Porters in a hospital spend much of the day walking tableware and supplies between kitchen and wards. The hospital needs an autonomous delivery robot with a closed cabinet cart. The robot brings the cart, leaves it at the ward without help, and later takes it or another one away. Staff must be able to push and park the cart by hand, and to stop the robot by hand while standing beside it.

It works indoors on vinyl floors among patients and visitors, rides in lifts, and is wiped with disinfectant. Its protective stop follows ISO 3691-4. About 100 robots, each with one cart, are built a year. It is a middle-priced product: cost matters, but less than reliable service.

The maker is an equipment builder with cutting, bending, machining, welding, printing and assembly in house. Trade suppliers offer castings, mouldings, formed and extruded parts, rubber, coatings, circuit boards and standard drive parts.

| Need | Target or limit |
|---|---|
| Goods carried | 227 kg |
| Trays | gastronorm 1/1, 530 × 325 mm, on at least three levels, 180 mm clear above each |
| Outside size with cart | at most 800 wide, 1,200 long, 1,600 mm high |
| Empty mass with cart | at most 125 kg |
| Speed on the level | at least 0.65 m/s |
| Ramps, loaded | climb, descend and hold on 1:12 |
| Lift sills, loaded | 10 mm |
| Turning round | within a corridor 1.5 m wide |
| Person in its path | stops before contact |
| Working day | 10 hours, with top-up charging between runs |
| Charging dock | 24 V, 8 A |

The designer's answer:

## What the corridor asks of the drive

At the limits, robot, cart and goods weigh 125 + 227 = 352 kg, or 3,450 N.

- **Ramp 1:12:** 287 N of slope plus 69 N of rolling drag (2%) makes 356 N. On two 110 mm wheels that is 356 × 0.055 / 2 = 9.8 N m each.
- **Sill 10 mm:** about half the weight stands on the drive wheels, 860 N each. The lever to the sill's edge is √(55² − 45²) = 31.6 mm, so each wheel needs 27 N m for a moment.
- **Uneven floor:** all wheels must stay down, or the drive loses grip.

## Carry the cart, don't tow it

| Question | Chosen | Alternative, and why it loses |
|---|---|---|
| How does the cart travel? | It rides on a lifting deck; the tractor reaches partly under it | Towed: tractor 557 + cart 630 = 1,187 mm, which leaves 13 mm for a drawbar. A trailer is also hard to back into place |
| One chassis or two? | Tractor and carrier, joined by one post that swivels and rolls | One rigid chassis on four wheels lifts a wheel on an uneven floor, or needs sprung wheels, which sink under the goods and use up part of the lift's stroke |
| What lifts the deck? | One screw actuator and two linked crank shafts | Four screws need synchronising, and one that lags jams the deck |
| How does current cross the swivel? | Slip ring | A cable loop must be unwound, so the route has to count turns |

The carrier has two rigid wheels, 680 mm behind the post. The goods' middle lies 355 mm behind it, so both ends share the load. With the tractor turned square, the robot pivots about the middle of its rear wheels. Its front corner sweeps 0.94 m and its other side needs 0.35 m, about 1.3 m in all.

## Wheels that climb and hold

Each wheel has a 24 V, 210 W motor of 0.5 N m, a 30:1 planetary gearbox and a spring-applied brake. It gives 12 N m rated and 32 peak. 4,000 / 30 = 133 rpm would give 0.77 m/s; the drive is set to 0.76.

The wheel runs on two 6805 bearings on a hollow steel spindle, so the gearbox shaft carries torque only. The key presses on 1.5 × 35 mm of the hub: 12 N m / 6 mm / 52 mm² = 38 MPa, and 102 at the peak.

The brakes hold 2 × 15 / 0.055 = 545 N, against 287 N of slope. On the level they stop the full load in 0.76² / (2 × 545 / 352) = 0.19 m.

## One post for swivel, roll and push

The post turns in a brass bushing on a thrust bearing. The bushing rocks ±3° on two pins, which lets one drive wheel stand 442 × tan 3° = 23 mm above the other. A slot in an acetal block ends the roll.

In pitch the joint is stiff. At peak drive, 2 × 32 / 0.055 = 1,160 N acts at the floor. The post's 25 mm foot meets the thicker journal 103 mm up. There it makes at most 120 N m, or about 79 MPa before the notch of its sharp corner. At the roll stop, one drive wheel alone brings up to 1,720 × 0.221 = 380 N m. The corner needs a radius, and a fatigue sum with both loads, before release. A steel tongue leads the moment back to the carrier's middle beam.

## Finding and lifting the cart

The robot backs in at 0.1 m/s. Two strips under the cart leave the deck 3.5 mm a side. Two pins with 3 mm tips enter 18 mm holes and so catch an error of 7.5 mm. A plate stops the cart 1 mm ahead of its seat, and a sensor there must see the cabinet before the deck rises.

The stroke is 40 mm: 22 lifts the castors off the floor, and 18 lets the 14 mm pins drop clear. Goods, cart and deck weigh about 2.7 kN. At pick-up the crank arms reach 65 mm sideways and the actuator pushes at a lever of 68: 2.7 × 65 / 68 = 2.6 kN before friction. The actuator gives 3.5 kN and locks itself.

## Materials and processes at 100 a year

| Family | Material | Process, and what it asks |
|---|---|---|
| Chassis, bridge, bumper frame, sensor brackets, head box | aluminium 5052-H32 | Laser and brake: no tools; open edges are broken |
| Frame and carrier | slotted 25.4 mm profile, 6063-T6 | Sawn and drilled; T-nuts allow squaring up |
| Shell, rear, neck and head covers, cap | ABS, 2.5 mm | Vacuum forming: cheap moulds, but draft and round edges |
| Slotted nose | PA12 | Powder printing: deep slots without a mould |
| Brow pad | integral-skin foam | Moulded; a slide forms its screw holes |
| Post, spindles, hub caps | 42CrMo4, C45 | Turned, then drilled or broached |
| Wheel | 6061-T6 with TPU tread | Tread moulded on; a rib and twelve pegs lock it |
| Deck, shelves, cart base | stainless steel 304 | Laser and brake, or tube, sawn and welded |
| Cabinet posts | 6063-T6 | Own extrusion: about 400 m a year, with grooves for the walls |
| Cabinet walls | ABS, 6 mm | Laser-cut sheet |

Motors, actuator, castors, slip ring, scanner, sensors, computer and buttons are bought.

## Stopping, power and cables

A 270° safety scanner sits in the neck. Its field reaches 0.4 m past the nose at full speed and 0.12 m at 0.3 m/s. Two stop channels run through red button, scanner and tail edge, and each can cut motors and lift and set the brakes. The red button stands on the head, 1,160 mm up.

Two 12 V, 22 Ah lead-acid blocks lie low behind the axle and store 528 Wh. The harness rises from the slip ring through the post's hub and behind the neck cover into the head.

## Building and servicing it

The tractor is built open from above. Frame, lift, neck and head form a second unit, whose post is lowered into the tractor and held by one screw from below. The front shell goes on after that. For the batteries, the tractor is swivelled half round and the rear cover comes off after four screws.

## Check against the brief

| Target | Verdict |
|---|---|
| 227 kg | Drive and lift suffice by calculation; strength of post, shelves, lift arms and frame still to be worked out; sideways stability missed, as a wheel lifts at about 0.15 g, with the tractor turned square even on a sprung joint; to be tested in both positions once the joint has springs |
| Trays | Met: four levels, at least 219 mm clear for 180, shelves 540 deep for 530; the door opening is about 430 wide for 325 |
| Size | Met: 704 × 1,045 × 1,410 mm of 800 × 1,200 × 1,600 |
| 125 kg | Met by estimate: the pieces add up to about 108 kg, over my own budget of 95 |
| 0.65 m/s | Met: 0.76 |
| Ramp 1:12 | Met by calculation, but downhill only at 0.3 m/s: 9.8 of 12 N m; brakes 545 N against 287 |
| Sill 10 mm | To be tested |
| Corridor 1.5 m | Met: about 1.3 m |
| Stop before contact | Missed for low bodies, as the scan plane lies about 0.57 m up, and when backing at 0.1 m/s, where the safe stop is a contact edge. For whoever it sees, 0.27 m on the level with 0.1 s of reaction, within the 0.4 m field; to be tested. Not shown for turns |
| 10 hours | To be tested: about 110 W while driving needs regular top-ups, before losses at least (1,100 − 528) / (110 + 192) = 1.9 hours a day |
| Dock 24 V, 8 A | Met for 8 A: charging path fused at 10 A; its diodes take 1 V, so the charger's voltage has to be agreed with the buyer |
| Disinfectant | To be tested on ABS, acrylic and seals |
| Middle price | Not costed; must be before release |
| Cart moved by hand | About 2.7 kN × 2% = 54 N keeps it rolling on the level; starting and pedal brakes to be tested |
| Stop by hand | Met beside the head: red button at most 0.43 m in. Whether the tail needs a second is to be asked of the buyer |
| Cart left and fetched alone | To be tested: pins clear by 18 − 14 = 4 mm on a flat floor |
| Lifts | Open: car size and control link to be asked of the buyer |

The weak spots:

- **Sideways stability.** The roll joint has no spring, so the load stands on the post and two carrier wheels. At the goods' middle that base is 226 × 355 / 680 = 118 mm to each side. With the centre of mass near 0.8 m, a wheel lifts at about 0.15 g, and the frame leans 3° to its stop. Heavy goods go low and central, and ramps are taken straight. That is too little among patients: the joint needs springs after all, preloaded so that the tractor's track helps before a wheel lifts, and their force has to be worked out against the grip they cost on uneven floors. Turned square, the tractor tips along with the load and no spring helps, so past 30° of swivel the controller keeps to 0.1 m/s. A dead stop from there can lift the centre of mass by 0.1² / (2 × 9.81) = 0.5 mm, and tipping takes √(800² + 112²) − 800 = 7.8 mm, as the tipping line runs aslant. A push from the side can still tip it. Whether the cart's castors, 22 mm up, catch it has to be worked out; if not, the carrier needs side supports. The tilt test with the worst load has to cover both positions.
- **Sills.** Both carrier wheels together need about 1,100 N to climb 10 mm from rest, nearly all of the peak push, and a friction of 0.65; the drive wheels need 31.6 / 45 = 0.70 at the edge. A run-up at 0.3 m/s brings 16 J of the 17 J that the climb takes, less what the impact costs. The motors' rated push adds 436 N × 34 mm = 15 J, so a run-up should do. If stopped at a sill, the robot backs off 0.1 m and takes it again at 0.3 m/s, which the rated push reaches in 352 × 0.3² / 2 / (436 − 69) = 0.04 m.
- **Going down ramps.** Braking at full speed takes 0.39 m plus reaction, more than the field. So the route marks each ramp, and the controller goes down it at 0.3 m/s: 0.3² / (2 × (545 − 287) / 352) = 0.06 m plus 0.03 of reaction, within that speed's 0.12 m field.
- **Low bodies.** Someone lying on the floor, or the 400 mm high test body of ISO 3691-4, stays under the scan plane. The nose's sonars and infrared sensors look lower, but aren't in the stop channels. Safety scanners low in the nose and at the tail must open both channels too, the rear one so that backing also stops before contact. They add to the price, and the rear field has to be worked out to pass between a cart's legs. So does a field for the side toward which the robot swings in a turn.

The model below still lacks the roll springs, the two low scanners and the radius at the post's corner, and can't be released without them.

design.py (build123d, millimetres) builds the pieces and their assembly, and ends with product, the parts list, where each made piece names the folder of its shop programs. Its other words: bodies: what moves as one, the first standing still; joins: how the copies of a body hold; joints: a tree, each at 0 in the pose drawn; stops: copies that meet at the end of a range; loops: pins that close a linkage; couples: gears, screws, belts and cables; rolls: how it runs on the floor; cables: drawn only; order: each copy with the way it comes from, and how far; show: about six seconds of the product at work; along: threaded on before the wire is fixed; carries: the load of its use; yearly: how many are made in a year; spec: the ratings, loads, sizes and flows of such a product; drives: what moves each axis; tools: tool points with their payload; unit: two parts of one bought reducer or screw. Part 1 of 5:

FILE: design.py
"""Hospital delivery robot: battery tractor, lifting carrier with head and scanner neck, and cabinet cart.

The robot faces -y. The origin lies on the floor under the swivel post.
"""

import math
from functools import cache

from build123d import *


X, Y, Z = Vector(1, 0, 0), Vector(0, 1, 0), Vector(0, 0, 1)
SIDES = (-1, 1)
CUT, KEEP = Mode.SUBTRACT, Mode.INTERSECT


def mirrored(*spots):
    """Each spot on the left and on the right."""
    return [(side * x, *rest) for x, *rest in spots for side in SIDES]


def corners(u, v):
    return mirrored((u, -v), (u, v))


def polar(r, angle):
    return r * math.cos(math.radians(angle)), r * math.sin(math.radians(angle))


def circle_of(pitch_d, count=4):
    return [polar(pitch_d / 2, 45 + 360 * k / count) for k in range(count)]


# ---- Screws
PITCH = {3: 0.5, 4: 0.7, 5: 0.8, 6: 1.0, 8: 1.25, 12: 1.75}
CLEAR = {3: 3.4, 4: 4.5, 5: 5.5, 6: 6.6, 8: 9.0}
CLINCH = {3: (4.2, 6.3, 1.5), 4: (5.4, 7.9, 2), 5: (6.4, 8.7, 2), 6: (8.7, 11, 4)}  # shank, body, height
STANDOFF_D, STANDOFF_L = 4.2, 12
WASHER = (6.4, 18, 1.6)  # ISO 7093
PRESS = 0.04  # by so much, on each side, bushes and ribbed plugs are larger than their seats
CLIP_BASE, CLIP_T = 19, 1.5  # of the cable clips
EDGE_BREAK = 0.3  # cut edges that a hand meets are chamfered by so much in the programs; small pieces are tumbled

# ---- Tractor: chassis
PAN_T, PAN_Z = 4, 20
FLOOR = PAN_Z + PAN_T
PAN_HALF, PAN_FRONT_HALF, PAN_FRONT, PAN_REAR = 184, 208, -192, 229  # both ends clear the foot and the crest of a 1:10 ramp
SIDE_PLATE_X, SIDE_PLATE_Y, SIDE_PLATE_TOP = 196, (-60, 44), 124
BRIDGE_T, BRIDGE_TOP, BRIDGE_WEB, BRIDGE_FOOT, BRIDGE_HALF = 3, 128, 45, 68, 180
BRIDGE_SCREWS = corners(70, 59) + corners(150, 59)
BRIDGE_TIES = [(y, 106) for y in (-22, 22)]
CABLE_WAY, CABLE_WAYS = (34, 34, 12), mirrored((40, 90), (100, 90))  # in the front web
SHEATH_D, WIRE_D, ADJUSTER_L, ADJUSTER_HEAD, ADJUSTER_OUT = 4, 1.5, 22, 10, 12  # the Bowden cables, and their stops in the front web
BATTERY, BATTERY_GAP, BATTERY_Y = (167, 181, 77), 12, 140  # 12 V 22 Ah block, lying
MAT, MAT_WINDOW, MAT_T, MAT_SQUEEZED = (153, 136, 10), (93, 76, 4), 12, 8  # a frame of soft foam, which presses the block against the clamp with 200 N
BATTERY_Z = FLOOR + MAT_SQUEEZED
BATTERY_TOP = BATTERY_Z + BATTERY[2]
CLAMP_T, CLAMP_W, CLAMP_LIP, CLAMP_SCREWS = 2, (200, 90), 22, [(0, BATTERY_Y + side * 64) for side in SIDES]
FUSE_AT, FUSE_SCREW = (135, 0), 26
DIODE_AT, DIODE, DIODE_SCREW, DIODE_POLE = (166, 0), (25, 38, 12), 15, (6.4, 7.5)  # SOT-227; the bare bridge is its heat sink
SWITCH_AT, SWITCH_PITCH, SWITCH_D, SWITCH_L, SWITCH_WINDOW = (-124, 84), 40, 22, 26, (84, 44)  # y and z of the isolator and the brake release, sunk in the left flank
SWITCH_FLANGE_TOP = SWITCH_AT[1] + 24
PAN_HOLE = 30  # under the post, for its retainer
SWITCH_X = PAN_FRONT_HALF + 2 * PAN_T
CONTACT_AT, CONTACT_SCREWS = (195, -190), (8, 20)
HOUSING_T, HOUSING_TOP, HOUSING_HALF, HOUSING_Y = 2, 112, 177, (-150, -76)
HOUSING_SCREWS = mirrored((191, -135), (191, -91))
SENSOR_RAIL_Y, SENSOR_RAIL_TOP, SENSOR_RAIL_SCREWS = -196, 127, mirrored((110, -181))
BUMPER_T, BUMPER_ARM, BUMPER_SCREWS = 4, (62, 118), mirrored((73, -28), (107, -28))  # the frame behind the brow: its arms' inner and outer edge

# ---- Tractor: drive but for the wheel
WHEEL_D, RIM_D, TREAD_W, WHEEL_X, RIB = 110, 96, 24, 221, (100, 8)  # the rib holds the tread sideways
AXLE_Z = WHEEL_D / 2
MOTOR_D, GEARBOX_L, MOTOR_L, BRAKE_L, ENCODER_L = 52, 46, 76, 22, 12
GEAR_RATIO, GEARBOX_PILOT, GEARBOX_BOLTS, SHAFT_D, KEY = 30, 32, circle_of(44), 12, (4, 4, 36)  # key: DIN 6885
BEARING, CIRCLIP = (25, 37, 7), (23.9, 1.3, 1.2)  # 6805-2RS; DIN 471: the groove's diameter and width, the ring's thickness
SPINDLE_X, SPINDLE_FLANGE, SPINDLE_RECESS = SIDE_PLATE_X + PAN_T, 5, 1.5  # the recess centres it on the gearbox's pilot
HUB_W, HUB_CAP_T, HUB_BOSS_D, HUB_BOLTS = 26, 9, 20, circle_of(48, 6)
PEG_D, PEG_DEPTH, PEGS = 6, 5, 12  # holes in the rim, which the tread fills and drives by
HUB_END = WHEEL_X + HUB_W / 2 + HUB_CAP_T
AXLE_GAP = 1  # the shaft stands so far out of the hub cap: its washer keeps the key in, and only the spindle locates the wheel

# ---- Swivel post and roll joint but for the hub and the collar
PIVOT_Z, ROLL, PIVOT_D, PIVOT_L, PIVOT_IN = 46, 3, 10, 22, 17.5
SUPPORT, SUPPORT_SCREWS = (72, 80, 38), corners(28, 32)
BUSHING_Z, BUSHING_D, BUSHING_H, BUSHING_FLOOR, BUSHING_FLANGE = 28, 50, 44, 5, 64
THRUST, SLEEVE = (12, 26, 9), (25, 28, 25)  # 51101; polymer plain bearing
POST_FOOT = BUSHING_Z + BUSHING_FLOOR + THRUST[2]
POST_END = BUSHING_Z - 0.3
JOURNAL_D, JOURNAL_Z, POST_HUB_D, POST_HUB_Z = 35, 103, 58, 200
POST_BOLTS = circle_of(40)
SLIP_RING_Z, RING_STATOR, RING_ROTOR, RING_SCREW_L = 132, (78, 34), (54, 42), 8  # diameter and height
RING_TAB, RING_STUD_X = (1, 3), -53  # the stator's fork, over its foot, and the stud that it rides on
LEAD_WAY_D, LEAD_AT = 8, (0, -23)  # the rotor's cable rises through collar, hub and hitch plate
MAGNET_Z, READER_SCREWS = 74.5, mirrored((10, 25))
UPPER, UPPER_SCREWS = (120, 70, 18), corners(50, 24)
UPPER_Z = BRIDGE_TOP - BRIDGE_T - UPPER[2]  # it hangs under the bridge
ROLL_SLOT = JOURNAL_D + 2 * (UPPER_Z + UPPER[2] - PIVOT_Z) * math.tan(math.radians(ROLL)) + 0.1
COLLAR_D, COLLAR_H, COLLAR_SCREW_L = 62, 16, 12

# ---- Tractor: skin
WALL = 2.5  # of all formed covers
SKIRT_Z, SEAM_Y, SHELL_TOP = 37, 48, 180.5
SHELL_SCREWS, POST_WAY = mirrored((90, -28)), (35, -30)
# The right half of the front shell, ring by ring from the skirt to the crown; each ring runs from the nose to the tail.
SHELL_PLAN = [(0, -279), (80, -275), (160, -256), (220, -235), (238, -197), (240, -120), (244, -62), (258, -18), (258, 45), (256, 112), (150, 132), (0, 132)]
SHELL_RINGS = [
    [(x, y, 20) for x, y in SHELL_PLAN],
    [(0.992 * x, 0.994 * y, 66) for x, y in SHELL_PLAN],
    [(0, -275, 115), (79, -271, 115), (157, -252, 114), (216, -231, 110), (234, -194, 108), (236, -118, 106), (239, -61, 106), (249, -18, 106), (249, 45, 106), (247, 108, 106), (146, 128, 106), (0, 128, 106)],
    [(0, -274, 152), (78, -270, 152), (155, -250, 148), (213, -228, 138), (231, -191, 132), (233, -117, 129), (235, -60, 128), (241, -17, 128), (241, 45, 128), (238, 105, 128), (140, 124, 128), (0, 124, 128)],
    [(0, -264, 181), (75, -260, 180), (145, -240, 176), (194, -214, 160), (208, -180, 152), (208, -117, 149), (206, -60, 147), (204, -16, 146), (203, 45, 146), (200, 99, 146), (130, 115, 150), (0, 115, 150)],
    [(0, -215, 193), (65, -213, 193), (125, -203, 192), (165, -190, 191), (183, -165, 189), (187, -113, 187), (187, -58, 183), (186, -15, 180), (185, 45, 179), (182, 92, 179), (115, 105, 179), (0, 105, 179)],
    [(0, -140, 195), (50, -140, 195), (95, -137, 194), (125, -130, 193), (143, -115, 192), (149, -85, 189), (151, -50, 184), (152, -10, 181), (152, 40, 181), (149, 80, 181), (100, 92, 181), (0, 92, 181)],
    [(x, y, SHELL_TOP) for x, y in ((0, -62), (40, -62), (70, -61), (95, -58), (112, -52), (121, -40), (124, -22), (125, 5), (125, 35), (122, 68), (85, 80), (0, 80))],
    [(x, y, SHELL_TOP) for x, y in ((0, -40), (34, -40), (60, -39), (80, -37), (94, -33), (101, -25), (104, -12), (105, 8), (105, 32), (102, 58), (72, 68), (0, 68))],
]
SCOOP_Z, SCOOP_FRONT, SCOOP_BACK, SCOOP_LEAN = 153, (80, -290), (141, -194), (14, 28)  # the cheek's ends in plan; the lean of cheek and back wall
SCOOP_RANGER, SCOOP_AIM = (163, -145, 150), (20, 25)  # it stands upright and looks along the scoop: so many degrees inward, and up over the brow
SCOOP_WINDOW, SCOOP_WINDOW_AHEAD = (15, 28), 41
HOOD_GROOVES, GROOVE_D, GROOVE_DEPTH = [(-66, -252, -150), (66, -252, -150), (0, -272, -248)], 6, 0.8  # x, from y, to y
LAMP_Y, LAMP = -232, (11, 30)
NOSE_HALF, NOSE_Z, PILLAR_W, NOTCH_X, NOTCH_TOP = (186, 174), (40, 123), 22, 208, 67  # half widths at the nose's foot and top
NOSE_CENTRE, NOSE_SLOTS, NOSE_SLOT_Z, NOSE_SENSOR_Z = 226, [(79, 30), (135, 26)], (63, 120), 92
NOSE_SCREWS, NOSE_STRUT, NOSE_EAR_Y = mirrored((32, 59)), 14, -258
ARCH_R, ARCH_Z, FENDER_Z = 35, 54, 67
# The right half of the brow, from the middle to the tip: outer and inner edge in plan, lower edge, rim and crest.
BROW_SECTIONS = [((0, -286), (0, -256), 133, 155, 157), ((60, -283), (56, -253), 133, 155, 157), ((112, -275), (106, -244), 133, 154, 157),
                 ((150, -266), (138, -228), 132, 153, 165), ((194, -252), (159, -202), 131, 149, 183), ((229, -231), (166, -180), 125, 143, 193),
                 ((243, -190), (167, -162), 123, 141, 194), ((243, -145), (176, -140), 124, 139, 181), ((241, -110), (194, -112), 124, 136, 156),
                 ((222, -92), (204, -95), 123, 128, 132)]
BROW_SCREWS, BROW_SEAT_Y, BROW_SLEEVE, BROW_HOLE = mirrored((92, 144)), -272, (4.3, 6, 25), 6.2
BUMPER_Y = BROW_SEAT_Y + BROW_SLEEVE[2]
REAR_HALF, REAR_END, REAR_TOP, REAR_CORNER, REAR_SLOPE, CHANNEL = 194, 272, 173.5, 75, (186, 11), (60, 7)  # the slope starts at y and falls by degrees
REAR_SPACER_L, SHELL_SPACER_L = REAR_TOP - WALL - BATTERY_TOP - CLAMP_T, SHELL_TOP - WALL - BRIDGE_TOP
REAR_SCREWS = corners(110, 28)  # about the battery clamp's middle

# ---- Frame, of 1 inch slotted profile
P, SLOT_W, LIP, CORE_D, SLOT_DEPTH, COUNTERBORE = 25.4, 6.5, 2.2, 5, 8.2, 10.5
FRAME_HALF, FRAME_FOOT, FRAME_TOP = 254, 216, 1158
FRAME_FRONT, UPRIGHT_X, RAIL_HALF = -P / 2, FRAME_HALF - P / 2, FRAME_HALF - P
LOWER_Z, MID_Z, TOP_Z = 263.7, 704.7, FRAME_TOP - P / 2
INNER_X, INNER_FOOT, INNER_TOP = 165, LOWER_Z + P / 2, MID_Z - P / 2
BRACE, BRACE_Z, BRACE_SCREWS = (25, 20, 212), 246, (LOWER_Z, 350, 432)
GUSSET, GUSSET_T, GUSSET_HOLE = 25, 3, 15
UPRIGHT_CLIP = (4, 580)  # bore and z
HITCH_T, HITCH_SCREWS = 8, mirrored((46, 0), (46, P))
POST_TOP = LOWER_Z - P / 2 - HITCH_T
SOCKET_X, SOCKET_Z, SOCKET_SCREW = -92, 222, -26

# ---- Carrier and lift
CARRIER_FRONT, CARRIER_END, CARRIER_Z = 1.5 * P, 720, FRAME_FOOT + P
LOW_SLOT_Z, HIGH_SLOT_Z = CARRIER_Z - P / 2, CARRIER_Z + P / 2
MID_BEAM_Y, REAR_BEAM_Y = 250, CARRIER_END - P / 2
TONGUE_SCREWS = mirrored(*((18, MID_BEAM_Y + side * P / 2) for side in SIDES))
CASTER_D, CASTER_W, CARRIER_WHEEL_W = 125, 28, 32
REAR_WHEEL, WHEEL_BLOCK, WHEEL_BLOCK_T = (226, 680), (70, 60), 4
FORK_PLATE, FORK_BOLTS = (60, 92), corners(22.2, 36.5)  # the usual 2-3/8 x 3-5/8 inch castor plate
LIFT, SHAFT_Y, LIFT_SHAFT_D, LIFT_JOURNAL_D = 40, (110, 510), 25, 20
ARM_L, ARM_T, ARM_X, ROLLER_D, ROLLER_Z, ROLLER_W, TIE_T = 80, 8, 204, 26, 297, 10.4, 5
ARM_UP, ARM_DOWN = (math.degrees(math.asin((z - LOW_SLOT_Z) / ARM_L)) for z in (ROLLER_Z, ROLLER_Z - LIFT))
ROLLER_Y, ROLLER_RUN = polar(ARM_L, ARM_UP)[0], polar(ARM_L, ARM_DOWN)[0] - polar(ARM_L, ARM_UP)[0]
SHOULDER, ARM_END = (16, 16, 12, 18), 28  # the rollers' screws: diameter and length of the shoulder and of the thread
BLOCK, BLOCK_UNDER, BLOCK_SCREW = (70, 39, 16), 17, 25  # it reaches so far under the shaft
BLOCK_PIN_D, BLOCK_PIN_L = 8, 40  # two spring pins through the middle of the rail take a block's 3.4 kN; the screws only hold it on
LEVER_L, LEVER_T, LEVER_ANGLE = 70, 5, -90 + (ARM_UP - ARM_DOWN) / 2
ACTUATOR_X, EYE_W, EYE_D, CLEVIS_T, CLEVIS_W, CLEVIS_REACH, CLEVIS_SCREW = 150, 16, 10, 5, 25, 26, 24
ACTUATOR_FOOT = Vector(ACTUATOR_X, MID_BEAM_Y + P + CLEVIS_REACH, LOW_SLOT_Z)
ACTUATOR_TIP = Vector(ACTUATOR_X, SHAFT_Y[1], LOW_SLOT_Z) + Vector(0, *polar(LEVER_L, LEVER_ANGLE))
ACTUATOR_L = (ACTUATOR_TIP - ACTUATOR_FOOT).length


def stroke(drop):
    """How far the actuator draws in to lower the deck by so much."""
    turn = ARM_UP - math.degrees(math.asin((ROLLER_Z - drop - LOW_SLOT_Z) / ARM_L))
    return ACTUATOR_L - (Vector(ACTUATOR_X, SHAFT_Y[1], LOW_SLOT_Z) + Vector(0, *polar(LEVER_L, LEVER_ANGLE - turn)) - ACTUATOR_FOOT).length


STROKE = stroke(LIFT) - 0.01
DECK_T, DECK_TOP, DECK_HALF, DECK_Y = 2, 318, 261, (84, 726)
DECK_SKIRT = 45  # it leaves no finger's gap over the rails; in front the deck stop guards the deck
DECK_UNDER = DECK_TOP - DECK_T
TRACK_X, TRACK_SCREW, TRACK_MID = 198.5, 37, ROLLER_Y + ROLLER_RUN / 2
TRACK_OVERRUN = 2  # at each end of a slot, so that the actuator's limit switches end the lift and no roller does
GUIDE_X, GUIDE_D, GUIDE_L, GUIDE_BLOCK, GUIDE_SCREW = 110, 16, 80, (60, 27, 34), 20
GUIDE_Y = REAR_BEAM_Y - P / 2 - GUIDE_BLOCK[1] / 2
STOP_T, STOP_HALF, STOP_TOP, STOP_EAR_TOP, STOP_SCREWS, STOP_SPACER = 5, 192, 402, 428, mirrored((INNER_X, 305), (INNER_X, 385)), (8, 16)
DOCK_PIN_D, DOCK_PIN_H, DOCK_TIP_D, DOCK_HOLE = 16, 14, 3, 18  # the pins find a cart that stands 7.5 off
DOCK_X = 188  # they stand diagonally, each beside a roller track, which carries it while it centres the cart
CART_SENSOR_X, CART_SENSOR_D, CART_SENSOR_SCREW = -66, 12, 22  # it sees the front cross tube only when the cart is down on its pins
HOME_Z, HOME_WINDOW, HOME_SCREW = 389, 10, 14  # a sensor looks through the deck stop, and sees the cabinet within 5 of it

# ---- Tail
TAIL_T, TAIL_HALF, TAIL_Y, TAIL_FOOT, TAIL_SCREWS = 2, 188, 728, 164, mirrored((80, REAR_BEAM_Y), (160, REAR_BEAM_Y))
EDGE, EDGE_Z, EDGE_SCREWS = (510, 32, 25), 210, mirrored((70, 204), (170, 204))  # the contact edge gives 20; the robot backs at 0.1 m/s, and stops from that in 8
EDGE_GLAND, EDGE_GLAND_D, TAIL_SONAR = (-20, 204), 8, (110, 179)

# ---- Head: sizes about the middle of its back
HEAD_AT = Vector(0, FRAME_FRONT, 926.5)
HEAD_W, HEAD_H, BOX_D, BOX_T = 292, 467, 76, 2
HEAD_SPACER_L = 85
SHOULDER_Y = -(BOX_T + HEAD_SPACER_L + WALL)
FACE_Y, FACE_HALF, FOREHEAD_Y, CREASE_Z, CHIN_Z, CHIN_STEP, COVER_R, DRAFT = -155, 120, -109, 2, -141, 5, 7, 3
FOREHEAD = math.degrees(math.atan((FOREHEAD_Y - FACE_Y) / (HEAD_H / 2 - CREASE_Z)))
OVAL, OVAL_Z, OVAL_DEPTH = (85, 25), -184, 1.5
SPEAKER_Z, SPEAKER_D, SPEAKER_SCREWS, BAFFLE_BACK = 104, 106, corners(46, 46), 8
GRILLE_HOLE, GRILLE_PITCH, GRILLE_RINGS = 4, 6.5, 6  # for the mesh
BAFFLE_Z, BAFFLE_W = (30, 176), 130
BAFFLE_SCREWS = mirrored((45, BAFFLE_Z[0] - 14), (45, BAFFLE_Z[1] + 14))
CLUSTER_Z, CLUSTER_Y, CLUSTER_HALF, CLUSTER_H = -78, -137, 97, 116
CLUSTER_SCREWS = mirrored((120, CLUSTER_Z - 40), (120, CLUSTER_Z + 40))
RANGER, RANGER_EARS, RANGER_WINDOW = (29.5, 13, 13.5), 37, (33, 16)  # Sharp GP2 outline
SONAR_D, SONAR_PITCH, SONAR_SCREWS, PLUG_WAY = 16, 24, 14, 11
HEAD_SCREWS = mirrored((105, MID_Z - HEAD_AT.Z), (105, TOP_Z - HEAD_AT.Z))
COVER_SCREWS = corners(131, 216)
CORNER_TAB, CORNER_SCREW_Z = (16, 80), (212, 161)  # two screws through the side wall close each corner of the box
HANGER, HANGER_T, HANGER_HOLE = (20, 44), 2, 12  # an angle beside each upper corner: its legs and height
BUTTON_Y, BUTTON_PITCH, BUTTON_HOLE = -33, 82, 22.3
GROMMETS, GROMMET_HOLE, ANTENNA_AT = mirrored((54, -22)), 20, (85, -56)
KEY_HOLE = (-58, -8, 14)  # in the left wall: y, z, diameter
COMPUTER_Z, COMPUTER_SCREWS, RADIO_Z, RADIO_SCREWS = 103, corners(68, 46), -176, mirrored((40, 0))

# ---- Neck and scanner
NECK_Z, NECK_HALF, NECK_Y, KNEE_Z = (244, 667), (58, 99), -48, 386
TOE, HEEL = (-113, 358), (-83, NECK_Z[0])  # y and z of the foot's upper and lower edge
FOOT_LEAN = math.degrees(math.atan((HEEL[0] - TOE[0]) / (TOE[1] - HEEL[1])))
NECK_SCREWS, FLOOR_WINDOW, FLOOR_WINDOW_Z, FLOOR_SCREW, PANE = (417, 622), (48, 42), 301, 30, (76, 58, 1.5)
SPOT_FACE = (9, 0.3)  # under the neck screws
MAST_T, MAST_W, MAST_STEP_Z, MAST_SCREW = 4, 70, 288, 20
MAST_Y = NECK_Y + WALL
MAST_WINDOW, LOOP_AT, LOOP_R = (48, 24, 4, (0, 664)), (4, 654), 18  # the scanner's cable has its spare length in a loop behind it
MAST_CLIP, BEAM_CLIP = (16, 24, 575), (7, 44)  # bore, x and z
SCANNER_Z, SCANNER_W, SCANNER_BODY, SCANNER_H, SCANNER_AXIS = 441, 102, 112, 158, 53
SCANNER_SCREWS = mirrored((24, 462), (24, 528))
GUARD_R, GUARD_T, GUARD_Z, GUARD_SCREWS, CRADLE_T = 60, 2, (437, 549), [(-64, 526), (-64, 460)], 3
GUARD_WINDOWS = [(0, 510, 30, 11), (-13, 495, 3, 3), (-2, 495, 8, 11), (11, 495, 8, 11), (0, 533, 9, 9)]  # for the scanner's lamps: along the band, z, width, height

# ---- Boards: size, middle, and where the plugs stand
DRIVE_BOARD, DRIVE_BOARD_AT = (230, 90), (-55, -118)
DRIVE_PLUGS = {"right motor": (-80, 37), "left motor": (-14, 37), "battery": (91, 37), "right feedback": (-87, -38), "left feedback": (-57, -38), "right brake": (-33, -38),
               "left brake": (-20, -38), "link": (-4, -38), "release": (12, -38), "rings": (75, -37), "charger": (97.5, -37), "isolator": (108.5, -16)}
SENSOR_BOARD, SENSOR_BOARD_AT = (100, 70), (118, -118)
SENSOR_PLUGS = {**{name: (-30 + 15 * k, -28) for k, name in enumerate(("sensor 1", "sensor 2", "sensor 3", "sensor 4", "lamp"))}, "link": (-28, 28), "swivel": (-5, 28), "sensor 5": (15, 28), "sensor 6": (30, 28)}
HEAD_BOARD, HEAD_BOARD_Z = (176, 100), CLUSTER_Z
HEAD_PLUGS = {**{f"sensor {k + 1}": (-72 + 12 * k, 29 if k % 2 else 20) for k in range(13)}, "rings": (-62, -42), "service": (-34, -43), "cart": (-20, -43), "radio": (-6, -43), "floor sensor": (19, -43), "lift": (38, -40),
              "scanner": (63, -43), "home": (7, -43), "tail edge": (-26, -31), "sensor 14": (-64, 5), "sensor 15": (-46, 5),
              "start": (-66, 43), "computer": (-40, 43), "switch": (-10, 43), "speaker": (30, 43), "stop": (62, 43)}
BOARD_T, BOARD_EDGE, BOARD_MID_HOLE = 2, 5, 26  # the long board has two more supports, near its middle


def board_holes(size):
    u, v = (side / 2 - BOARD_EDGE for side in size)
    return corners(u, v) + [(BOARD_MID_HOLE, side * v) for side in SIDES if size == DRIVE_BOARD]


# ---- Cart
CART_Y, CAB_HALF, CAB_DEEP, BEVEL = 355, 283, 273, 38
LEG_X, LEG_Y, LEG_D, LEG_Z, TUBE_T = 320, (168, 566), 38, (165, 348), 1.5
CROSS, SILL, SILL_X, SILL_Y = 25, (40, 30), 265, (86, 662)
STOP_Y = CART_Y - CAB_DEEP - 1  # the deck stop's face: a cart that touches it stands 1 ahead of its seat
CART_GUIDE, CART_GUIDE_PLAY, CART_GUIDE_Y = (4, 40), 3.5, (156, 260, 580)  # strips that funnel the deck between the legs: mouth, throat and end
CASTER_CLEAR, TRAIL = 22, 25  # the front castors are rigid, the rear ones swivel
STEM_D, STEM_BORE, STEM_L, STEM_SCREW_Z, STEM_HOLE = 34.6, 22, 45, 28, 6.4  # each plugs into its leg, where a cross screw from behind clocks it
PEDAL_AT, PEDAL_W, PEDAL_L, PEDAL_SWING = (41, 65), 28, 44, 25  # the pedal's pin, from the axle
CAB_FLOOR = DECK_TOP + CROSS + SILL[1]
CAB_FLOOR_T, POST_L, PANEL_T = 3, 990, 6
CAB_FOOT = CAB_FLOOR + CAB_FLOOR_T
ROOF_Z, ROOF_T = CAB_FOOT + POST_L, 2
POST_LEG, POST_GROOVE, POST_BACK, PORT = 56, 44, 56.4, 24  # the corner post's section, from the cabinet's unbevelled corner
CAP_Z, CAP_OVER, CAP_DRAFT, CAP_SCREW = (1348, 1410), 7, 2, (202, 1383)
SHELF_Z, SHELF_T, SHELF_SCREW = (620, 870, 1120), 1.5, (12, 15)
DOOR_HALF, DOOR_Z, DOOR_D, DOOR_T = 215.5, (379, 1344), 10, 1.5  # in the left side; its sizes run along it, from its middle toward the front
HINGE_X, HINGE_T, HINGE_Z, HINGE_SCREWS, HINGE_HOLES = 216, 4, (500, 1230), (-16, 16), (9, -16)
NUT_PLATE = (11, 48, 4)  # in the hinge post's free groove
LATCH_AT, LATCH_D, BUFFER = (-186, 990), 19, (16, 9.5)
HANDLE_Z, HANDLE_HALF, HANDLE_D, HANDLE_OUT = 1000, 250, 25, 50  # a push bar between the rear posts
HANDLE_T, HANDLE_FOOT, HANDLE_BOLT = 3, (18, 70), 22  # its brackets: thickness, the foot's reach past the bolts and its height
FRONT_NOTICE, FRONT_NOTICE_TOP, SIDE_NOTICE, SIDE_NOTICE_AT, NOTICE_T = (226, 312), 1402, (280, 440), (380, 1118), 1


# ---------------------------------------------------------------- features

hole_table = []  # every hole of the pieces built so far, for the shop's programs


def outline(*spots):
    """A face through corners (u, v), or (u, v, radius) where they are rounded."""
    points, runs = [Vector(*s[:2]) for s in spots], []
    for k, spot in enumerate(spots):
        at = points[k]
        if len(spot) < 3 or not spot[2]:
            runs.append([at])
            continue
        back, on = (points[k - 1] - at).normalized(), (points[(k + 1) % len(spots)] - at).normalized()
        half = math.acos(back.dot(on)) / 2
        reach = spot[2] / math.tan(half)
        runs.append([at + back * reach, at + (back + on).normalized() * (spot[2] / math.sin(half) - spot[2]), at + on * reach])
    edges = []
    for run, following in zip(runs, runs[1:] + runs[:1]):
        if len(run) == 3:
            edges.append(Edge.make_three_point_arc(*run))
        if (following[0] - run[-1]).length > 1e-6:
            edges.append(Edge.make_line(run[-1], following[0]))
    face = Face(Wire(edges))
    return face if face.normal_at().Z > 0 else -face


def symmetric(*half):
    """An outline from its right half."""
    return outline(*half, *((-u, *rest) for u, *rest in half[::-1] if u))


def oblong(w, h, r=0, at=(0, 0)):
    return outline(*((at[0] + u * w / 2, at[1] + v * h / 2, r) for u, v in ((-1, -1), (1, -1), (1, 1), (-1, 1))))


def disc(d, at=(0, 0)):
    return Face(Wire.make_circle(d / 2, Plane(origin=(*at, 0))))


def hexagon(flats):
    return outline(*(polar(flats / math.sqrt(3), 60 * k) for k in range(6)))


def link(length, d0, d1):
    """Two eyes and their tangents."""
    lean = math.degrees(math.acos((d0 - d1) / 2 / length))
    a, b = Vector(*polar(d0 / 2, lean)), Vector(length, 0) + Vector(*polar(d1 / 2, lean))
    low = lambda p: Vector(p.X, -p.Y)
    return Face(Wire([Edge.make_three_point_arc(a, (-d0 / 2, 0), low(a)), Edge.make_line(low(a), low(b)), Edge.make_three_point_arc(low(b), (length + d1 / 2, 0), b), Edge.make_line(b, a)]))


def bent(points, t, radius=None):
    """The section of a sheet along its middle line; the inside radius is one thickness unless it is given."""
    points, radius = [Vector(*p) for p in points], radius or t
    ways = [(b - a).normalized() for a, b in zip(points, points[1:])]
    skins = []
    for side in SIDES:
        skin = []
        for at, before, after in zip(points, ways[:1] + ways, ways + ways[-1:]):
            spot = at + Z.cross(before + after) * (side * t / 2 / (1 + before.dot(after)))
            turn = before.cross(after).Z
            skin.append((spot.X, spot.Y, 0 if abs(turn) < 1e-9 else radius if turn * side > 0 else radius + t))
        skins.append(skin)
    return outline(*skins[0], *skins[1][::-1])


def prism(face, axis, low, high, mode=Mode.ADD):
    """Extrudes a sketch along "x" (drawn in y and z), "y" (x and z) or "z" (x and y)."""
    plane, way = {"x": (Plane.YZ, X), "y": (Plane.XZ, Y), "z": (Plane.XY, Z)}[axis]
    return extrude(Pos(way * low) * (plane * face), amount=high - low, dir=way, mode=mode)


def block(x, y, z, mode=Mode.ADD):
    prism(outline((x[0], y[0]), (x[1], y[0]), (x[1], y[1]), (x[0], y[1])), "z", min(z), max(z), mode)


def turned(*profile, mode=Mode.ADD):
    """Revolves corners (radius, z) about z."""
    revolve(Plane.XZ * outline(*profile), Axis.Z, mode=mode)


def ring(bore, outside, length, edge=0.0):
    """The profile of a ring that stands on z = 0, with its outer edges broken."""
    r = outside / 2
    rim = [(r - edge, 0), (r, edge), (r, length - edge), (r - edge, length)] if edge else [(r, 0), (r, length)]
    return [(bore / 2, 0), *rim, (bore / 2, length)]


def flange(at, out, up, width, height, t, angle=90):
    """Bends a flange up from a sheet's edge. at: the edge's middle, on the face inside the bend; height: from the other face."""
    tip = Vector(1.5 * t * math.tan(math.radians(angle / 2)), -t / 2)
    section = bent([(-t, -t / 2), (tip.X, tip.Y), tuple(tip + Vector(*polar(height - t / 2, angle)))[:2]], t)
    extrude(Plane(origin=at, x_dir=out, z_dir=Vector(out).cross(up)) * section, amount=width / 2, both=True)


def seat(at, out, x=None):
    """The place of a piece whose z points out of its seat."""
    return Plane(origin=at, z_dir=out, x_dir=x).location


def drill(spots, along, d, depth, tap=False, blind=False, sink=0, ream=False):
    """Holes from spots on a face. A blind one ends in the drill's point, three pitches under its thread; sink: a countersink's diameter."""
    core = d - PITCH[d] if tap else d
    floor = depth + 3 * PITCH[d] if tap and blind else depth
    mouth = [(sink / 2, 0), (d / 2, (sink - d) / 2)] if sink else [(d / 2, 0)]
    end = [(core / 2, depth), (core / 2, floor)] if floor > depth else []
    cutter = Solid.revolve(Plane.XZ * outline((0, 0), *mouth, (d / 2, depth), *end, (0, floor + 0.3 * core * blind)), 360, Axis.Z)
    add([seat(spot, along) * cutter for spot in spots], mode=CUT)
    hole_table.extend(dict(at=Vector(spot), along=Vector(along), d=d, core=core, depth=depth, floor=floor, tap=tap, blind=blind, sink=sink, ream=ream) for spot in spots)


def on_z(spots, z, about=(0, 0)):
    return [(about[0] + u, about[1] + v, z) for u, v in spots]


def on_y(spots, y, about=(0, 0)):
    return [(about[0] + u, y, about[1] + v) for u, v in spots]


def on_x(spots, x, about=(0, 0)):
    return [(x, about[0] + u, about[1] + v) for u, v in spots]


def smooth(points, steps, closed):
    """Points on the cubic B-spline of these control points; an open one starts and ends on them."""
    points = [points[-1], *points, *points[:2]] if closed else [points[0] * 2 - points[1], *points, points[-1] * 2 - points[-2]]
    spans = [(k, i / steps) for k in range(len(points) - 3) for i in range(steps)] + ([] if closed else [(len(points) - 4, 1)])
    return [(points[k] * (1 - t) ** 3 + points[k + 1] * (3 * t ** 3 - 6 * t * t + 4) + points[k + 2] * (1 + 3 * t * (1 + t - t * t)) + points[k + 3] * t ** 3) / 6 for k, t in spans]


def smooth_rings(cage, round_steps, long_steps):
    rings = [smooth([Vector(p) for p in control], round_steps, True) for control in cage]
    return [list(row) for row in zip(*(smooth(list(column), long_steps, False) for column in zip(*rings)))]


def lofted(rings):
    return Solid.make_loft([Wire([Edge.make_spline(row, periodic=True, parameters=list(range(len(row) + 1)))]) for row in rings])


# ---------------------------------------------------------------- standard parts


def shank(d, length):
    return [(0, -length), (0.4 * d, -length), (d / 2, 0.1 * d - length)]


@cache
def make_button_screw(d, length):
    head, high = {3: (5.7, 1.65), 4: (7.6, 2.2), 5: (9.5, 2.75), 6: (10.5, 3.3), 8: (14, 4.4)}[d]  # ISO 7380
    with BuildPart() as screw:
        turned(*shank(d, length), (d / 2, 0), (head / 2, 0), (head / 2, 0.2 * high), (0.38 * head, 0.7 * high), (0.22 * head, high), (0, high))
        prism(hexagon(0.62 * d), "z", 0.35 * high, high, CUT)
    return screw.part


@cache
def make_cap_screw(d, length):
    head = {3: 5.5, 4: 7, 5: 8.5, 6: 10}[d]  # ISO 4762
    with BuildPart() as screw:
        turned(*shank(d, length), (d / 2, 0), (head / 2, 0), (head / 2, 0.9 * d), (0.45 * head, d), (0, d))
        prism(hexagon(0.8 * d), "z", 0.45 * d, d, CUT)
    return screw.part


@cache
def make_flat_screw(d, length):
    with BuildPart() as screw:  # ISO 10642
        turned(*shank(d, length), (d / 2, -0.62 * d), (1.12 * d, 0), (0, 0))
        prism(hexagon(0.62 * d), "z", -0.4 * d, 0, CUT)
    return screw.part


def make_set_screw(d, length):
    with BuildPart() as screw:  # ISO 4026
        turned(*shank(d, length), (d / 2, 0), (0, 0))
        prism(hexagon(d / 2), "z", -0.6 * d, 0, CUT)
    return screw.part


@cache
def make_ring(bore, outside, length):
    with BuildPart() as plain:
        turned(*ring(bore, outside, length))
    return plain.part


@cache
def make_clinch_nut(d):
    neck, body, high = CLINCH[d]
    with BuildPart() as nut:
        turned((d / 2, -0.9), (neck / 2, -0.9), (neck / 2, 0), (body / 2, 0), (body / 2, high), (d / 2, high))
    return nut.part


def make_clinch_stud(d, length):
    with BuildPart() as stud:
        turned((0, -0.6), (d / 2 + 0.9, -0.6), (d / 2 + 0.9, 0), (d / 2, 0), (d / 2, length - 0.4), (d / 2 - 0.4, length), (0, length))
    return stud.part


def make_insert(d, length):
    with BuildPart() as insert:
        turned((d / 2, -length), (d / 2 + 0.5, -length), (d / 2 + 0.5, 0), (d / 2, 0))
    return insert.part


def make_pin(d, length, edge=1):
    with BuildPart() as pin:
        turned(*ring(0, d, length, edge))
    return pin.part


def make_spring_pin(d, length):
    """Its head end lies on z = 0."""
    with BuildPart() as pin:  # ISO 8752
        turned(*((r, z - length) for r, z in ring(d - 3, d + 2 * PRESS, length, 0.7)))
        block((0, d), (-0.3, 0.3), (-length, 0), CUT)
    return pin.part


@cache
def make_spacer(length, stud):
    with BuildPart() as spacer:
        prism(hexagon(7), "z", 0, length)
        drill([(0, 0, length)], -Z, 4, 12)
        if stud:
            turned(*shank(4, stud), (2, 0), (0, 0))
        else:
            drill([(0, 0, 0)], Z, 4, 12)
    return spacer.part


def make_nut(d, flats, high):
    with BuildPart() as nut:
        prism(hexagon(flats), "z", 0, high)
        drill([(0, 0, 0)], Z, d, high)
    return nut.part


def make_lock_nut():
    with BuildPart() as nut:  # ISO 7040, M6
        prism(hexagon(10), "z", 0, 5.2)
        turned((0, 5.2), (4.7, 5.2), (4, 7), (0, 7))
        drill([(0, 0, 0)], Z, 6, 7)
    return nut.part


def make_cable_clip(bore):
    """Its loop lies along y."""
    with BuildPart() as clip:
        prism(oblong(CLIP_BASE, CLIP_BASE, 2), "z", 0, CLIP_T)
        prism(disc(bore + 2 * CLIP_T, (0, bore / 2 + CLIP_T + 0.5)), "y", -3, 3)
        prism(disc(bore, (0, bore / 2 + CLIP_T + 0.5)), "y", -3, 3, CUT)
    return clip.part


def make_shoulder_screw():
    d, length, thread_d, thread_l = SHOULDER
    with BuildPart() as screw:  # after ISO 7379
        turned(*shank(thread_d, length + thread_l), (thread_d / 2, -length), (d / 2 - 0.02, -length), (d / 2 - 0.02, 0), (12, 0), (12, 10.5), (11.5, 11), (0, 11))
        prism(hexagon(8), "z", 5, 11, CUT)
    return screw.part


def make_circlip():
    groove, _, thick = CIRCLIP
    with BuildPart() as clip:  # DIN 471
        turned(*ring(groove, groove + 4.8, thick))
        block((0, groove), (-1, 1), (0, thick), CUT)
    return clip.part


def make_clevis_pin(grip):
    with BuildPart() as pin:
        turned((0, -grip - 4), (4.4, -grip - 4), (4.97, -grip - 3.4), (4.97, -grip - 1.05), (4, -grip - 1.05), (4, -grip), (4.97, -grip), (4.97, 0), (7.5, 0), (7.5, 3), (0, 3))
    return pin.part


def make_e_clip():
    with BuildPart() as clip:
        turned(*ring(8, 16, 1))
        block((0, 8), (-3.3, 3.3), (0, 1), CUT)
    return clip.part


def make_t_nut():
    """Its origin lies on the profile's face, and x runs along the slot."""
    with BuildPart() as nut:
        prism(symmetric((4.1, -6.7), (6.5, -4.2), (6.5, -LIP)), "x", -8, 8)
        drill([(0, 0, -LIP)], -Z, 6, 4.5)
    return nut.part


def make_gusset():
    """A die-cast corner bracket; its legs lie along x and z."""
    with BuildPart() as gusset:
        prism(outline((0, 0), (GUSSET, 0), (GUSSET, GUSSET_T), (GUSSET_T, GUSSET), (0, GUSSET)), "y", -9.5, 9.5)
        prism(oblong(GUSSET, GUSSET, at=(GUSSET_T + GUSSET / 2, GUSSET_T + GUSSET / 2)), "y", -7, 7, CUT)
        prism(outline((5, 5, 1), (18, 5, 1), (5, 18, 1)), "y", -10, 10, CUT)
        drill([(GUSSET_HOLE, 0, 0)], Z, CLEAR[6], GUSSET_T)
        drill([(0, 0, GUSSET_HOLE)], X, CLEAR[6], GUSSET_T)
    return gusset.part


# ---------------------------------------------------------------- tractor: skin


@cache
def shell_rings():
    return smooth_rings([[(-x, y, z) for x, y, z in half[:0:-1]] + half[:-1] for half in SHELL_RINGS], 3, 4)


@cache
def shell_loft(inset):
    """The front shell's smooth body, moved in along its normals."""
    rings, moved = shell_rings(), []
    for k, row in enumerate(rings):
        below, above = rings[max(k - 1, 0)], rings[min(k + 1, len(rings) - 1)]
        points = [p - (row[(i + 1) % len(row)] - row[i - 1]).cross(above[i] - below[i]).normalized() * inset for i, p in enumerate(row)]
        level = {0: row[0].Z, len(rings) - 1: SHELL_TOP - inset}.get(k)
        moved.append(points if level is None else [Vector(p.X, p.Y, level) for p in points])
    return lofted(moved)


def scoop(inset):
    """The hollow between hood and brow pad through which a ranger looks."""
    cheek, back = (60 * math.tan(math.radians(lean)) for lean in SCOOP_LEAN)
    way = (Vector(SCOOP_BACK) - Vector(SCOOP_FRONT)).normalized()
    rear = Vector(SCOOP_BACK) + way * (back / way.Y) - X * (cheek / way.Y)
    plans = [outline(tuple(front)[:2], tuple(corner)[:2], (290, corner.Y), (290, front.Y)) for front, corner in ((Vector(SCOOP_FRONT), Vector(SCOOP_BACK)), (Vector(SCOOP_FRONT) - X * (cheek / way.Y), rear))]
    with BuildPart() as hollow:
        loft([Pos(0, 0, SCOOP_Z + 60 * k) * plan for k, plan in enumerate(plans)], ruled=True)
        if inset:
            offset(amount=inset, kind=Kind.INTERSECTION)
    return hollow.part


@cache
def shell_body(inset=0):
    with BuildPart() as body:
        add(shell_loft(inset))
        add([scoop(inset), scoop(inset).mirror(Plane.YZ)], mode=CUT)
    return body.part


def nose_half(z):
    return NOSE_HALF[0] + (NOSE_HALF[1] - NOSE_HALF[0]) * (z - NOSE_Z[0]) / (NOSE_Z[1] - NOSE_Z[0])


def nose_opening():
    return symmetric((NOTCH_X + 14, -SKIRT_Z), (NOTCH_X - 3, NOTCH_TOP, 5.5), (nose_half(NOTCH_TOP) + 0.5, NOTCH_TOP), (NOSE_HALF[1] + 0.5, NOSE_Z[1], 6))


def wheel_arch():
    return outline((-ARCH_R, -SKIRT_Z), (-ARCH_R, ARCH_Z + ARCH_R, ARCH_R - 1), (ARCH_R, ARCH_Z + ARCH_R, FENDER_Z - ARCH_Z + 8), (ARCH_R, FENDER_Z), (2 * SEAM_Y, FENDER_Z), (2 * SEAM_Y, -SKIRT_Z))


def hood_ranger(side):
    (x, y, z), (inward, up) = SCOOP_RANGER, SCOOP_AIM
    level, rise = polar(1, up)
    return seat((side * x, y, z), Vector(*polar(level, -90 - side * inward), rise), Vector(*polar(-rise, -90 - side * inward), level))


def ahead_of(place):
    """The way in which a sensor looks, seen from above."""
    out = place.z_axis.direction
    return Vector(out.X, out.Y).normalized()


HOOD_RANGERS = [hood_ranger(side) for side in SIDES]


def shell_windows():
    """Seen from above: the way for the post, the lamp's slot and the rangers' windows."""
    half, front = POST_WAY
    windows = [Pos(place.position.X, place.position.Y) * Rot(0, 0, -side * SCOOP_AIM[0]) * oblong(*SCOOP_WINDOW, 4.5, (0, -SCOOP_WINDOW_AHEAD)) for side, place in zip(SIDES, HOOD_RANGERS)]
    return [symmetric((half, SEAM_Y + 12), (half, front, 28)), oblong(*LAMP, LAMP[0] / 2 - 0.2, (0, LAMP_Y)), *windows]


def switch_window():
    return oblong(*SWITCH_WINDOW, 16, SWITCH_AT)


def on_hood(x, y):
    """The hood's skin over this spot, and the way out of it."""
    return max(shell_loft(0).find_intersection_points(Axis((x, y, 300), -Z)), key=lambda hit: hit[0].Z)


def groove_arcs():
    """The line of each groove's round cutter; it runs out at both ends."""
    arcs = []
    for x, start, end in HOOD_GROOVES:
        spots = [(on_hood(x, y), lift) for y, lift in ((start, 0.3), ((start + end) / 2, -GROOVE_DEPTH), (end, 0.3))]
        arcs.append(Edge.make_three_point_arc(*(at + Vector(0, out.Y, out.Z).normalized() * (GROOVE_D / 2 + lift) for (at, out), lift in spots)))
    return arcs


def make_front_shell():
    with BuildPart() as shell:
        add(shell_body())
        add(shell_body(WALL), mode=CUT)
        block((-300, 300), (-300, SEAM_Y), (SKIRT_Z, 220), KEEP)
        prism(nose_opening(), "y", -300, -200, CUT)
        for side in SIDES:
            prism(wheel_arch(), "x", *sorted((side * 230, side * 270)), CUT)
        prism(switch_window(), "x", SWITCH_X, 270, CUT)
        for window in shell_windows():
            prism(window, "z", SCOOP_Z - 10, 220, CUT)
        add([Solid.sweep(Plane(origin=arc @ 0, z_dir=arc % 0, x_dir=X) * disc(GROOVE_D), arc) for arc in groove_arcs()], mode=CUT)
        drill(on_y(BROW_SCREWS, -276), Y, BROW_HOLE, 20)
        drill(on_z(SHELL_SCREWS, SHELL_TOP), -Z, CLEAR[4], WALL)
    return shell.part


def brow_section(outer, inner, low, rim, crest):
    outer, inner = Vector(outer), Vector(inner)
    profile = [(1.03, low), (0.25, low - 1), (0, low), (0, rim), (0.25, rim + 0.45 * (crest - rim) + 2), (0.8, crest + 2), (1, crest + 1), (1.02, crest - 0.4 * (crest - low))]
    return [outer + (inner - outer) * part + Z * z for part, z in profile]


def brow_rows():
    right = [brow_section(*section) for section in BROW_SECTIONS]
    cage = [[Vector(-p.X, p.Y, p.Z) for p in section] for section in right[:0:-1]] + right
    return [list(row) for row in zip(*(smooth(list(column), 2, False) for column in zip(*(smooth(section, 3, False) for section in cage))))]


@cache
def brow_body():
    return Solid.make_loft([Wire([Edge.make_spline(row, parameters=list(range(len(row)))), Edge.make_line(row[-1], row[0])]) for row in brow_rows()])


def make_brow():
    with BuildPart() as brow:
        add(brow_body())
        add(shell_body(-0.1), mode=CUT)
        drill(on_y(BROW_SCREWS, BROW_SEAT_Y - 16), Y, 8.5, 16)
        drill(on_y(BROW_SCREWS, BROW_SEAT_Y), Y, BROW_HOLE, 20)
    return brow.part


def nose_sweep(*section, face):
    """A section (radius, z) run along the nose's bow, as far as a face seen from the front."""
    with BuildPart() as bow:
        revolve(Pos(0, NOSE_CENTRE) * Rot(0, 0, -120) * (Plane.XZ * outline(*section)), Axis((0, NOSE_CENTRE, 0), Z), 60)
        prism(face, "y", -300, 0, KEEP)
    add(bow.part)

def make_nose():
    (foot, top), (low, high) = NOSE_Z, NOSE_SLOT_Z
    edge = lambda side, inward, way=1: [(side * (nose_half(z) - inward), z) for z in (foot - 5, top + 10)[::way]]
    with BuildPart() as nose:
        nose_sweep((491, foot), (495, foot + 6, 3), (472, low), (489, top - 1), (489, top + 5), (484, top + 5), (467, low + 2), (467, low - 4), (484, foot + 4), (484, foot), face=outline(*edge(1, 4), *edge(-1, 4, -1)))
        for side in SIDES:
            nose_sweep((470, low - 4), (486, top + 4), (476, top + 4), (459, low - 4), face=outline((side * 58, top + 10), (side * 58, foot - 5), *edge(side, PILLAR_W - 2)))  # deep cheeks for the slots
            nose_sweep((490, foot + 1), (493, foot + 6), (497, top), (486, top), (469, low - 2), (485, foot + 1), face=outline(edge(side, 0)[0], (side * nose_half(top - 1), top - 1, 6), (side * (nose_half(top - 1) - PILLAR_W), top - 1), edge(side, PILLAR_W)[0]))  # pillars
            for x, w in NOSE_SLOTS:
                prism(outline((side * (x - w / 2 + 6), low + 1), (side * (x + w / 2 + 6), low + 1), (side * (x + w / 2), high), (side * (x - w / 2), high)), "y", -280, -200, CUT)
        for x, z in NOSE_SCREWS:  # struts to the sensor rail
            prism(oblong(NOSE_STRUT, NOSE_STRUT, 2, (x, z)), "y", -243, SENSOR_RAIL_Y)
        for x, z in BROW_SCREWS:  # ears, through which the brow bears on the bumper frame
            block((x - 7, x + 7), (NOSE_EAR_Y, BUMPER_Y), (top + 1, z + 6))
        drill(on_y(NOSE_SCREWS, SENSOR_RAIL_Y), -Y, 5, 9)
        drill(on_y(BROW_SCREWS, NOSE_EAR_Y), Y, BROW_HOLE + 0.2, BUMPER_Y - NOSE_EAR_Y)
    return nose.part


@cache
def rear_body(inset=0):
    edge = 18
    with BuildPart() as body:
        with BuildSketch(Plane.XY.offset(SKIRT_Z - 20)):
            add(symmetric((REAR_HALF - edge + 1, SEAM_Y - 40), (REAR_HALF - edge + 1, REAR_END - edge + 1, REAR_CORNER - edge)))
        extrude(amount=REAR_TOP - edge - SKIRT_Z + 20, taper=DRAFT)
        start, fall = REAR_SLOPE
        prism(outline((start, REAR_TOP - edge), (start + 100, REAR_TOP - edge - 100 * math.tan(math.radians(fall))), (start + 100, REAR_TOP), (start, REAR_TOP)), "x", -REAR_HALF, REAR_HALF, CUT)
        offset(amount=edge - inset, kind=Kind.ARC)
        half, deep = CHANNEL[0] / 2 + 0.41 * inset, REAR_TOP - CHANNEL[1] - inset
        prism(symmetric((half - CHANNEL[1], deep, 4 + inset), (half + 20, deep + CHANNEL[1] + 20)), "y", -30, REAR_END + 10, CUT)  # the channel to the post
    return body.part


def make_rear_cover():
    with BuildPart() as cover:
        add(rear_body())
        add(rear_body(WALL), mode=CUT)
        block((-250, 250), (SEAM_Y + 0.5, 300), (SKIRT_Z, 220), KEEP)
        drill(on_z(REAR_SCREWS, REAR_TOP, (0, BATTERY_Y)), -Z, CLEAR[4], WALL)
    return cover.part


def lamp_place():
    """On the hood's skin, along its slope."""
    ends = [on_hood(0, LAMP_Y + y)[0] for y in (-12, 12)]
    return seat((ends[0] + ends[1]) / 2, X.cross(ends[1] - ends[0]), X)


def make_status_lamp():
    with BuildPart() as lamp:
        prism(oblong(LAMP[0] - 0.2, LAMP[1] - 1, LAMP[0] / 2 - 0.3), "z", -3, 1.5)
        fillet(lamp.edges().group_by(Axis.Z)[-1], 1)
    return lamp.part


# ---------------------------------------------------------------- tractor: chassis

STANDOFF_SPOTS = [*on_z(board_holes(DRIVE_BOARD), PAN_Z, DRIVE_BOARD_AT), *on_z(board_holes(SENSOR_BOARD), PAN_Z, SENSOR_BOARD_AT)]
CONTACT_SPOTS = mirrored(*((CONTACT_AT[0], CONTACT_AT[1] + y) for y in CONTACT_SCREWS))
FUSE_SPOTS, DIODE_SPOTS = ([(x, y + side * screw) for side in SIDES] for (x, y), screw in ((FUSE_AT, FUSE_SCREW), (DIODE_AT, DIODE_SCREW)))
SWITCH_SPOTS = on_x(mirrored((SWITCH_PITCH / 2, 0)), SWITCH_X, SWITCH_AT)
SHEATH_WAY = Vector(HOUSING_HALF, *SWITCH_SPOTS[1][1:])  # in the controller cover, behind the brake release


def make_chassis():
    front, rear = SIDE_PLATE_Y
    with BuildPart() as pan:
        prism(symmetric((PAN_FRONT_HALF, PAN_FRONT, 8), (PAN_FRONT_HALF, front - 16, 8), (PAN_HALF, front - 10, 4), (PAN_HALF, PAN_REAR, 40)), "z", PAN_Z, FLOOR)
        middle = SIDE_PLATE_X + PAN_T / 2
        prism(bent([(-middle, SIDE_PLATE_TOP), (-middle, PAN_Z + PAN_T / 2), (middle, PAN_Z + PAN_T / 2), (middle, SIDE_PLATE_TOP)], PAN_T), "y", front, rear)
        flange((PAN_FRONT_HALF, SWITCH_AT[0], FLOOR), X, Z, SWITCH_WINDOW[0] - 6, SWITCH_FLANGE_TOP - PAN_Z, PAN_T)
        for side in SIDES:
            drill(on_x([(0, AXLE_Z)], side * SPINDLE_X), -X * side, GEARBOX_PILOT + 0.3, PAN_T)
            drill(on_x(GEARBOX_BOLTS, side * SPINDLE_X, (0, AXLE_Z)) + on_x(BRIDGE_TIES, side * SPINDLE_X), -X * side, CLEAR[5], PAN_T)
        drill(SWITCH_SPOTS, -X, SWITCH_D + 0.3, PAN_T)
        for spots, d in (([(0, 0)], PAN_HOLE), (SUPPORT_SCREWS, CLEAR[6]), (BRIDGE_SCREWS, CLEAR[5])):
            drill(on_z(spots, PAN_Z), Z, d, PAN_T)
        drill(STANDOFF_SPOTS, Z, STANDOFF_D, PAN_T)
        drill(on_z(HOUSING_SCREWS + SENSOR_RAIL_SCREWS + CONTACT_SPOTS + CLAMP_SCREWS, PAN_Z), Z, 4, PAN_T, tap=True)
    return pan.part


def make_bridge():
    web, top, foot = BRIDGE_WEB - BRIDGE_T / 2, BRIDGE_TOP - BRIDGE_T / 2, FLOOR + BRIDGE_T / 2
    end = SIDE_PLATE_X - BRIDGE_T / 2
    with BuildPart() as bridge:
        prism(bent([(-BRIDGE_FOOT, foot), (-web, foot), (-web, top), (web, top), (web, foot), (BRIDGE_FOOT, foot)], BRIDGE_T), "x", -BRIDGE_HALF, BRIDGE_HALF)
        prism(bent([(-end, 96), (-end, top), (end, top), (end, 96)], BRIDGE_T), "y", -34, 34)
        prism(oblong(ROLL_SLOT + 6, JOURNAL_D + 6, 20), "z", BRIDGE_TOP - BRIDGE_T, BRIDGE_TOP, CUT)
        for way in CABLE_WAYS:
            prism(oblong(*CABLE_WAY, way), "y", -BRIDGE_WEB, BRIDGE_T - BRIDGE_WEB, CUT)
        drill(on_y(SHEATH_STOPS, -BRIDGE_WEB), Y, CLINCH[6][0], BRIDGE_T)
        for side in SIDES:
            drill(on_x(BRIDGE_TIES, side * SIDE_PLATE_X), -X * side, CLINCH[5][0], BRIDGE_T)
        drill(on_z(BRIDGE_SCREWS, FLOOR), Z, CLINCH[5][0], BRIDGE_T)
        drill(on_z(UPPER_SCREWS, BRIDGE_TOP), -Z, CLINCH[6][0], BRIDGE_T)
        drill(on_z(BUMPER_SCREWS, BRIDGE_TOP), -Z, CLINCH[5][0], BRIDGE_T)
        drill(on_z(SHELL_SCREWS + FUSE_SPOTS + DIODE_SPOTS, BRIDGE_TOP), -Z, CLINCH[4][0], BRIDGE_T)
        drill([(RING_STUD_X, 0, BRIDGE_TOP)], -Z, 4, BRIDGE_T)
    return bridge.part


def make_bumper_frame():
    """It leads a push on the brow straight into the bridge."""
    t, (inner, outer), (screw_x, screw_z) = BUMPER_T, BUMPER_ARM, BROW_SCREWS[1]
    front, rear, half = BUMPER_Y + 2 * t, BUMPER_SCREWS[0][1] + 14, screw_x + 9
    with BuildPart() as frame:
        prism(symmetric((half, front), (outer, front + 30, 10), (outer, rear, 4), (inner, rear, 4), (inner, front + 30, 12)), "z", BRIDGE_TOP, BRIDGE_TOP + t)
        flange((0, front, BRIDGE_TOP + t), -Y, Z, 2 * half, screw_z + 8 - BRIDGE_TOP, t)
        drill(on_y(BROW_SCREWS, BUMPER_Y), Y, CLINCH[4][0], t)
        drill(on_z(BUMPER_SCREWS, BRIDGE_TOP), Z, CLEAR[5], t)
        drill(on_z(SHELL_SCREWS, BRIDGE_TOP), Z, 10, t)
    return frame.part


def make_edge_strip():
    """It lines a cable way."""
    grown = lambda by: oblong(CABLE_WAY[0] + 2 * by, CABLE_WAY[1] + 2 * by, CABLE_WAY[2] + by)
    with BuildPart() as strip:
        prism(grown(2), "z", -1, BRIDGE_T + 1)
        prism(grown(3), "z", 0, BRIDGE_T, CUT)
        prism(grown(0), "z", 0, BRIDGE_T)
        prism(grown(-1), "z", -1, BRIDGE_T + 1, CUT)
    return strip.part


def ranger_holes(place, t):
    """Two holes for the clinch nuts under its ears, and a way for the plug."""
    inward = -place.z_axis.direction
    drill([(place * Pos(side * RANGER_EARS / 2, 0)).position for side in SIDES], inward, CLINCH[3][0], t)
    drill([place.position], inward, PLUG_WAY, t)


def sonar_holes(place, t):
    inward = -place.z_axis.direction
    drill([(place * Pos(0, side * SONAR_SCREWS / 2)).position for side in SIDES], inward, CLINCH[3][0], t)
    drill([(place * Pos(SONAR_PITCH / 2, 0)).position], inward, PLUG_WAY, t)


NOSE_SONARS, NOSE_RANGERS = ([seat((side * (x + 3), SENSOR_RAIL_Y, NOSE_SENSOR_Z), -Y, Z) for side in SIDES] for x, _ in NOSE_SLOTS)


def make_sensor_rail():
    y, z = SENSOR_RAIL_Y + HOUSING_T / 2, FLOOR + HOUSING_T / 2
    with BuildPart() as rail:
        prism(bent([(y, SENSOR_RAIL_TOP), (y, z), (y + 24, z)], HOUSING_T), "x", -165, 165)
        drill(on_z(SENSOR_RAIL_SCREWS, FLOOR), Z, CLEAR[4], HOUSING_T)
        drill(on_y(NOSE_SCREWS, SENSOR_RAIL_Y), Y, CLEAR[4], HOUSING_T)
        for place in NOSE_RANGERS:
            ranger_holes(place, HOUSING_T)
        for place in NOSE_SONARS:
            sonar_holes(place, HOUSING_T)
    return rail.part
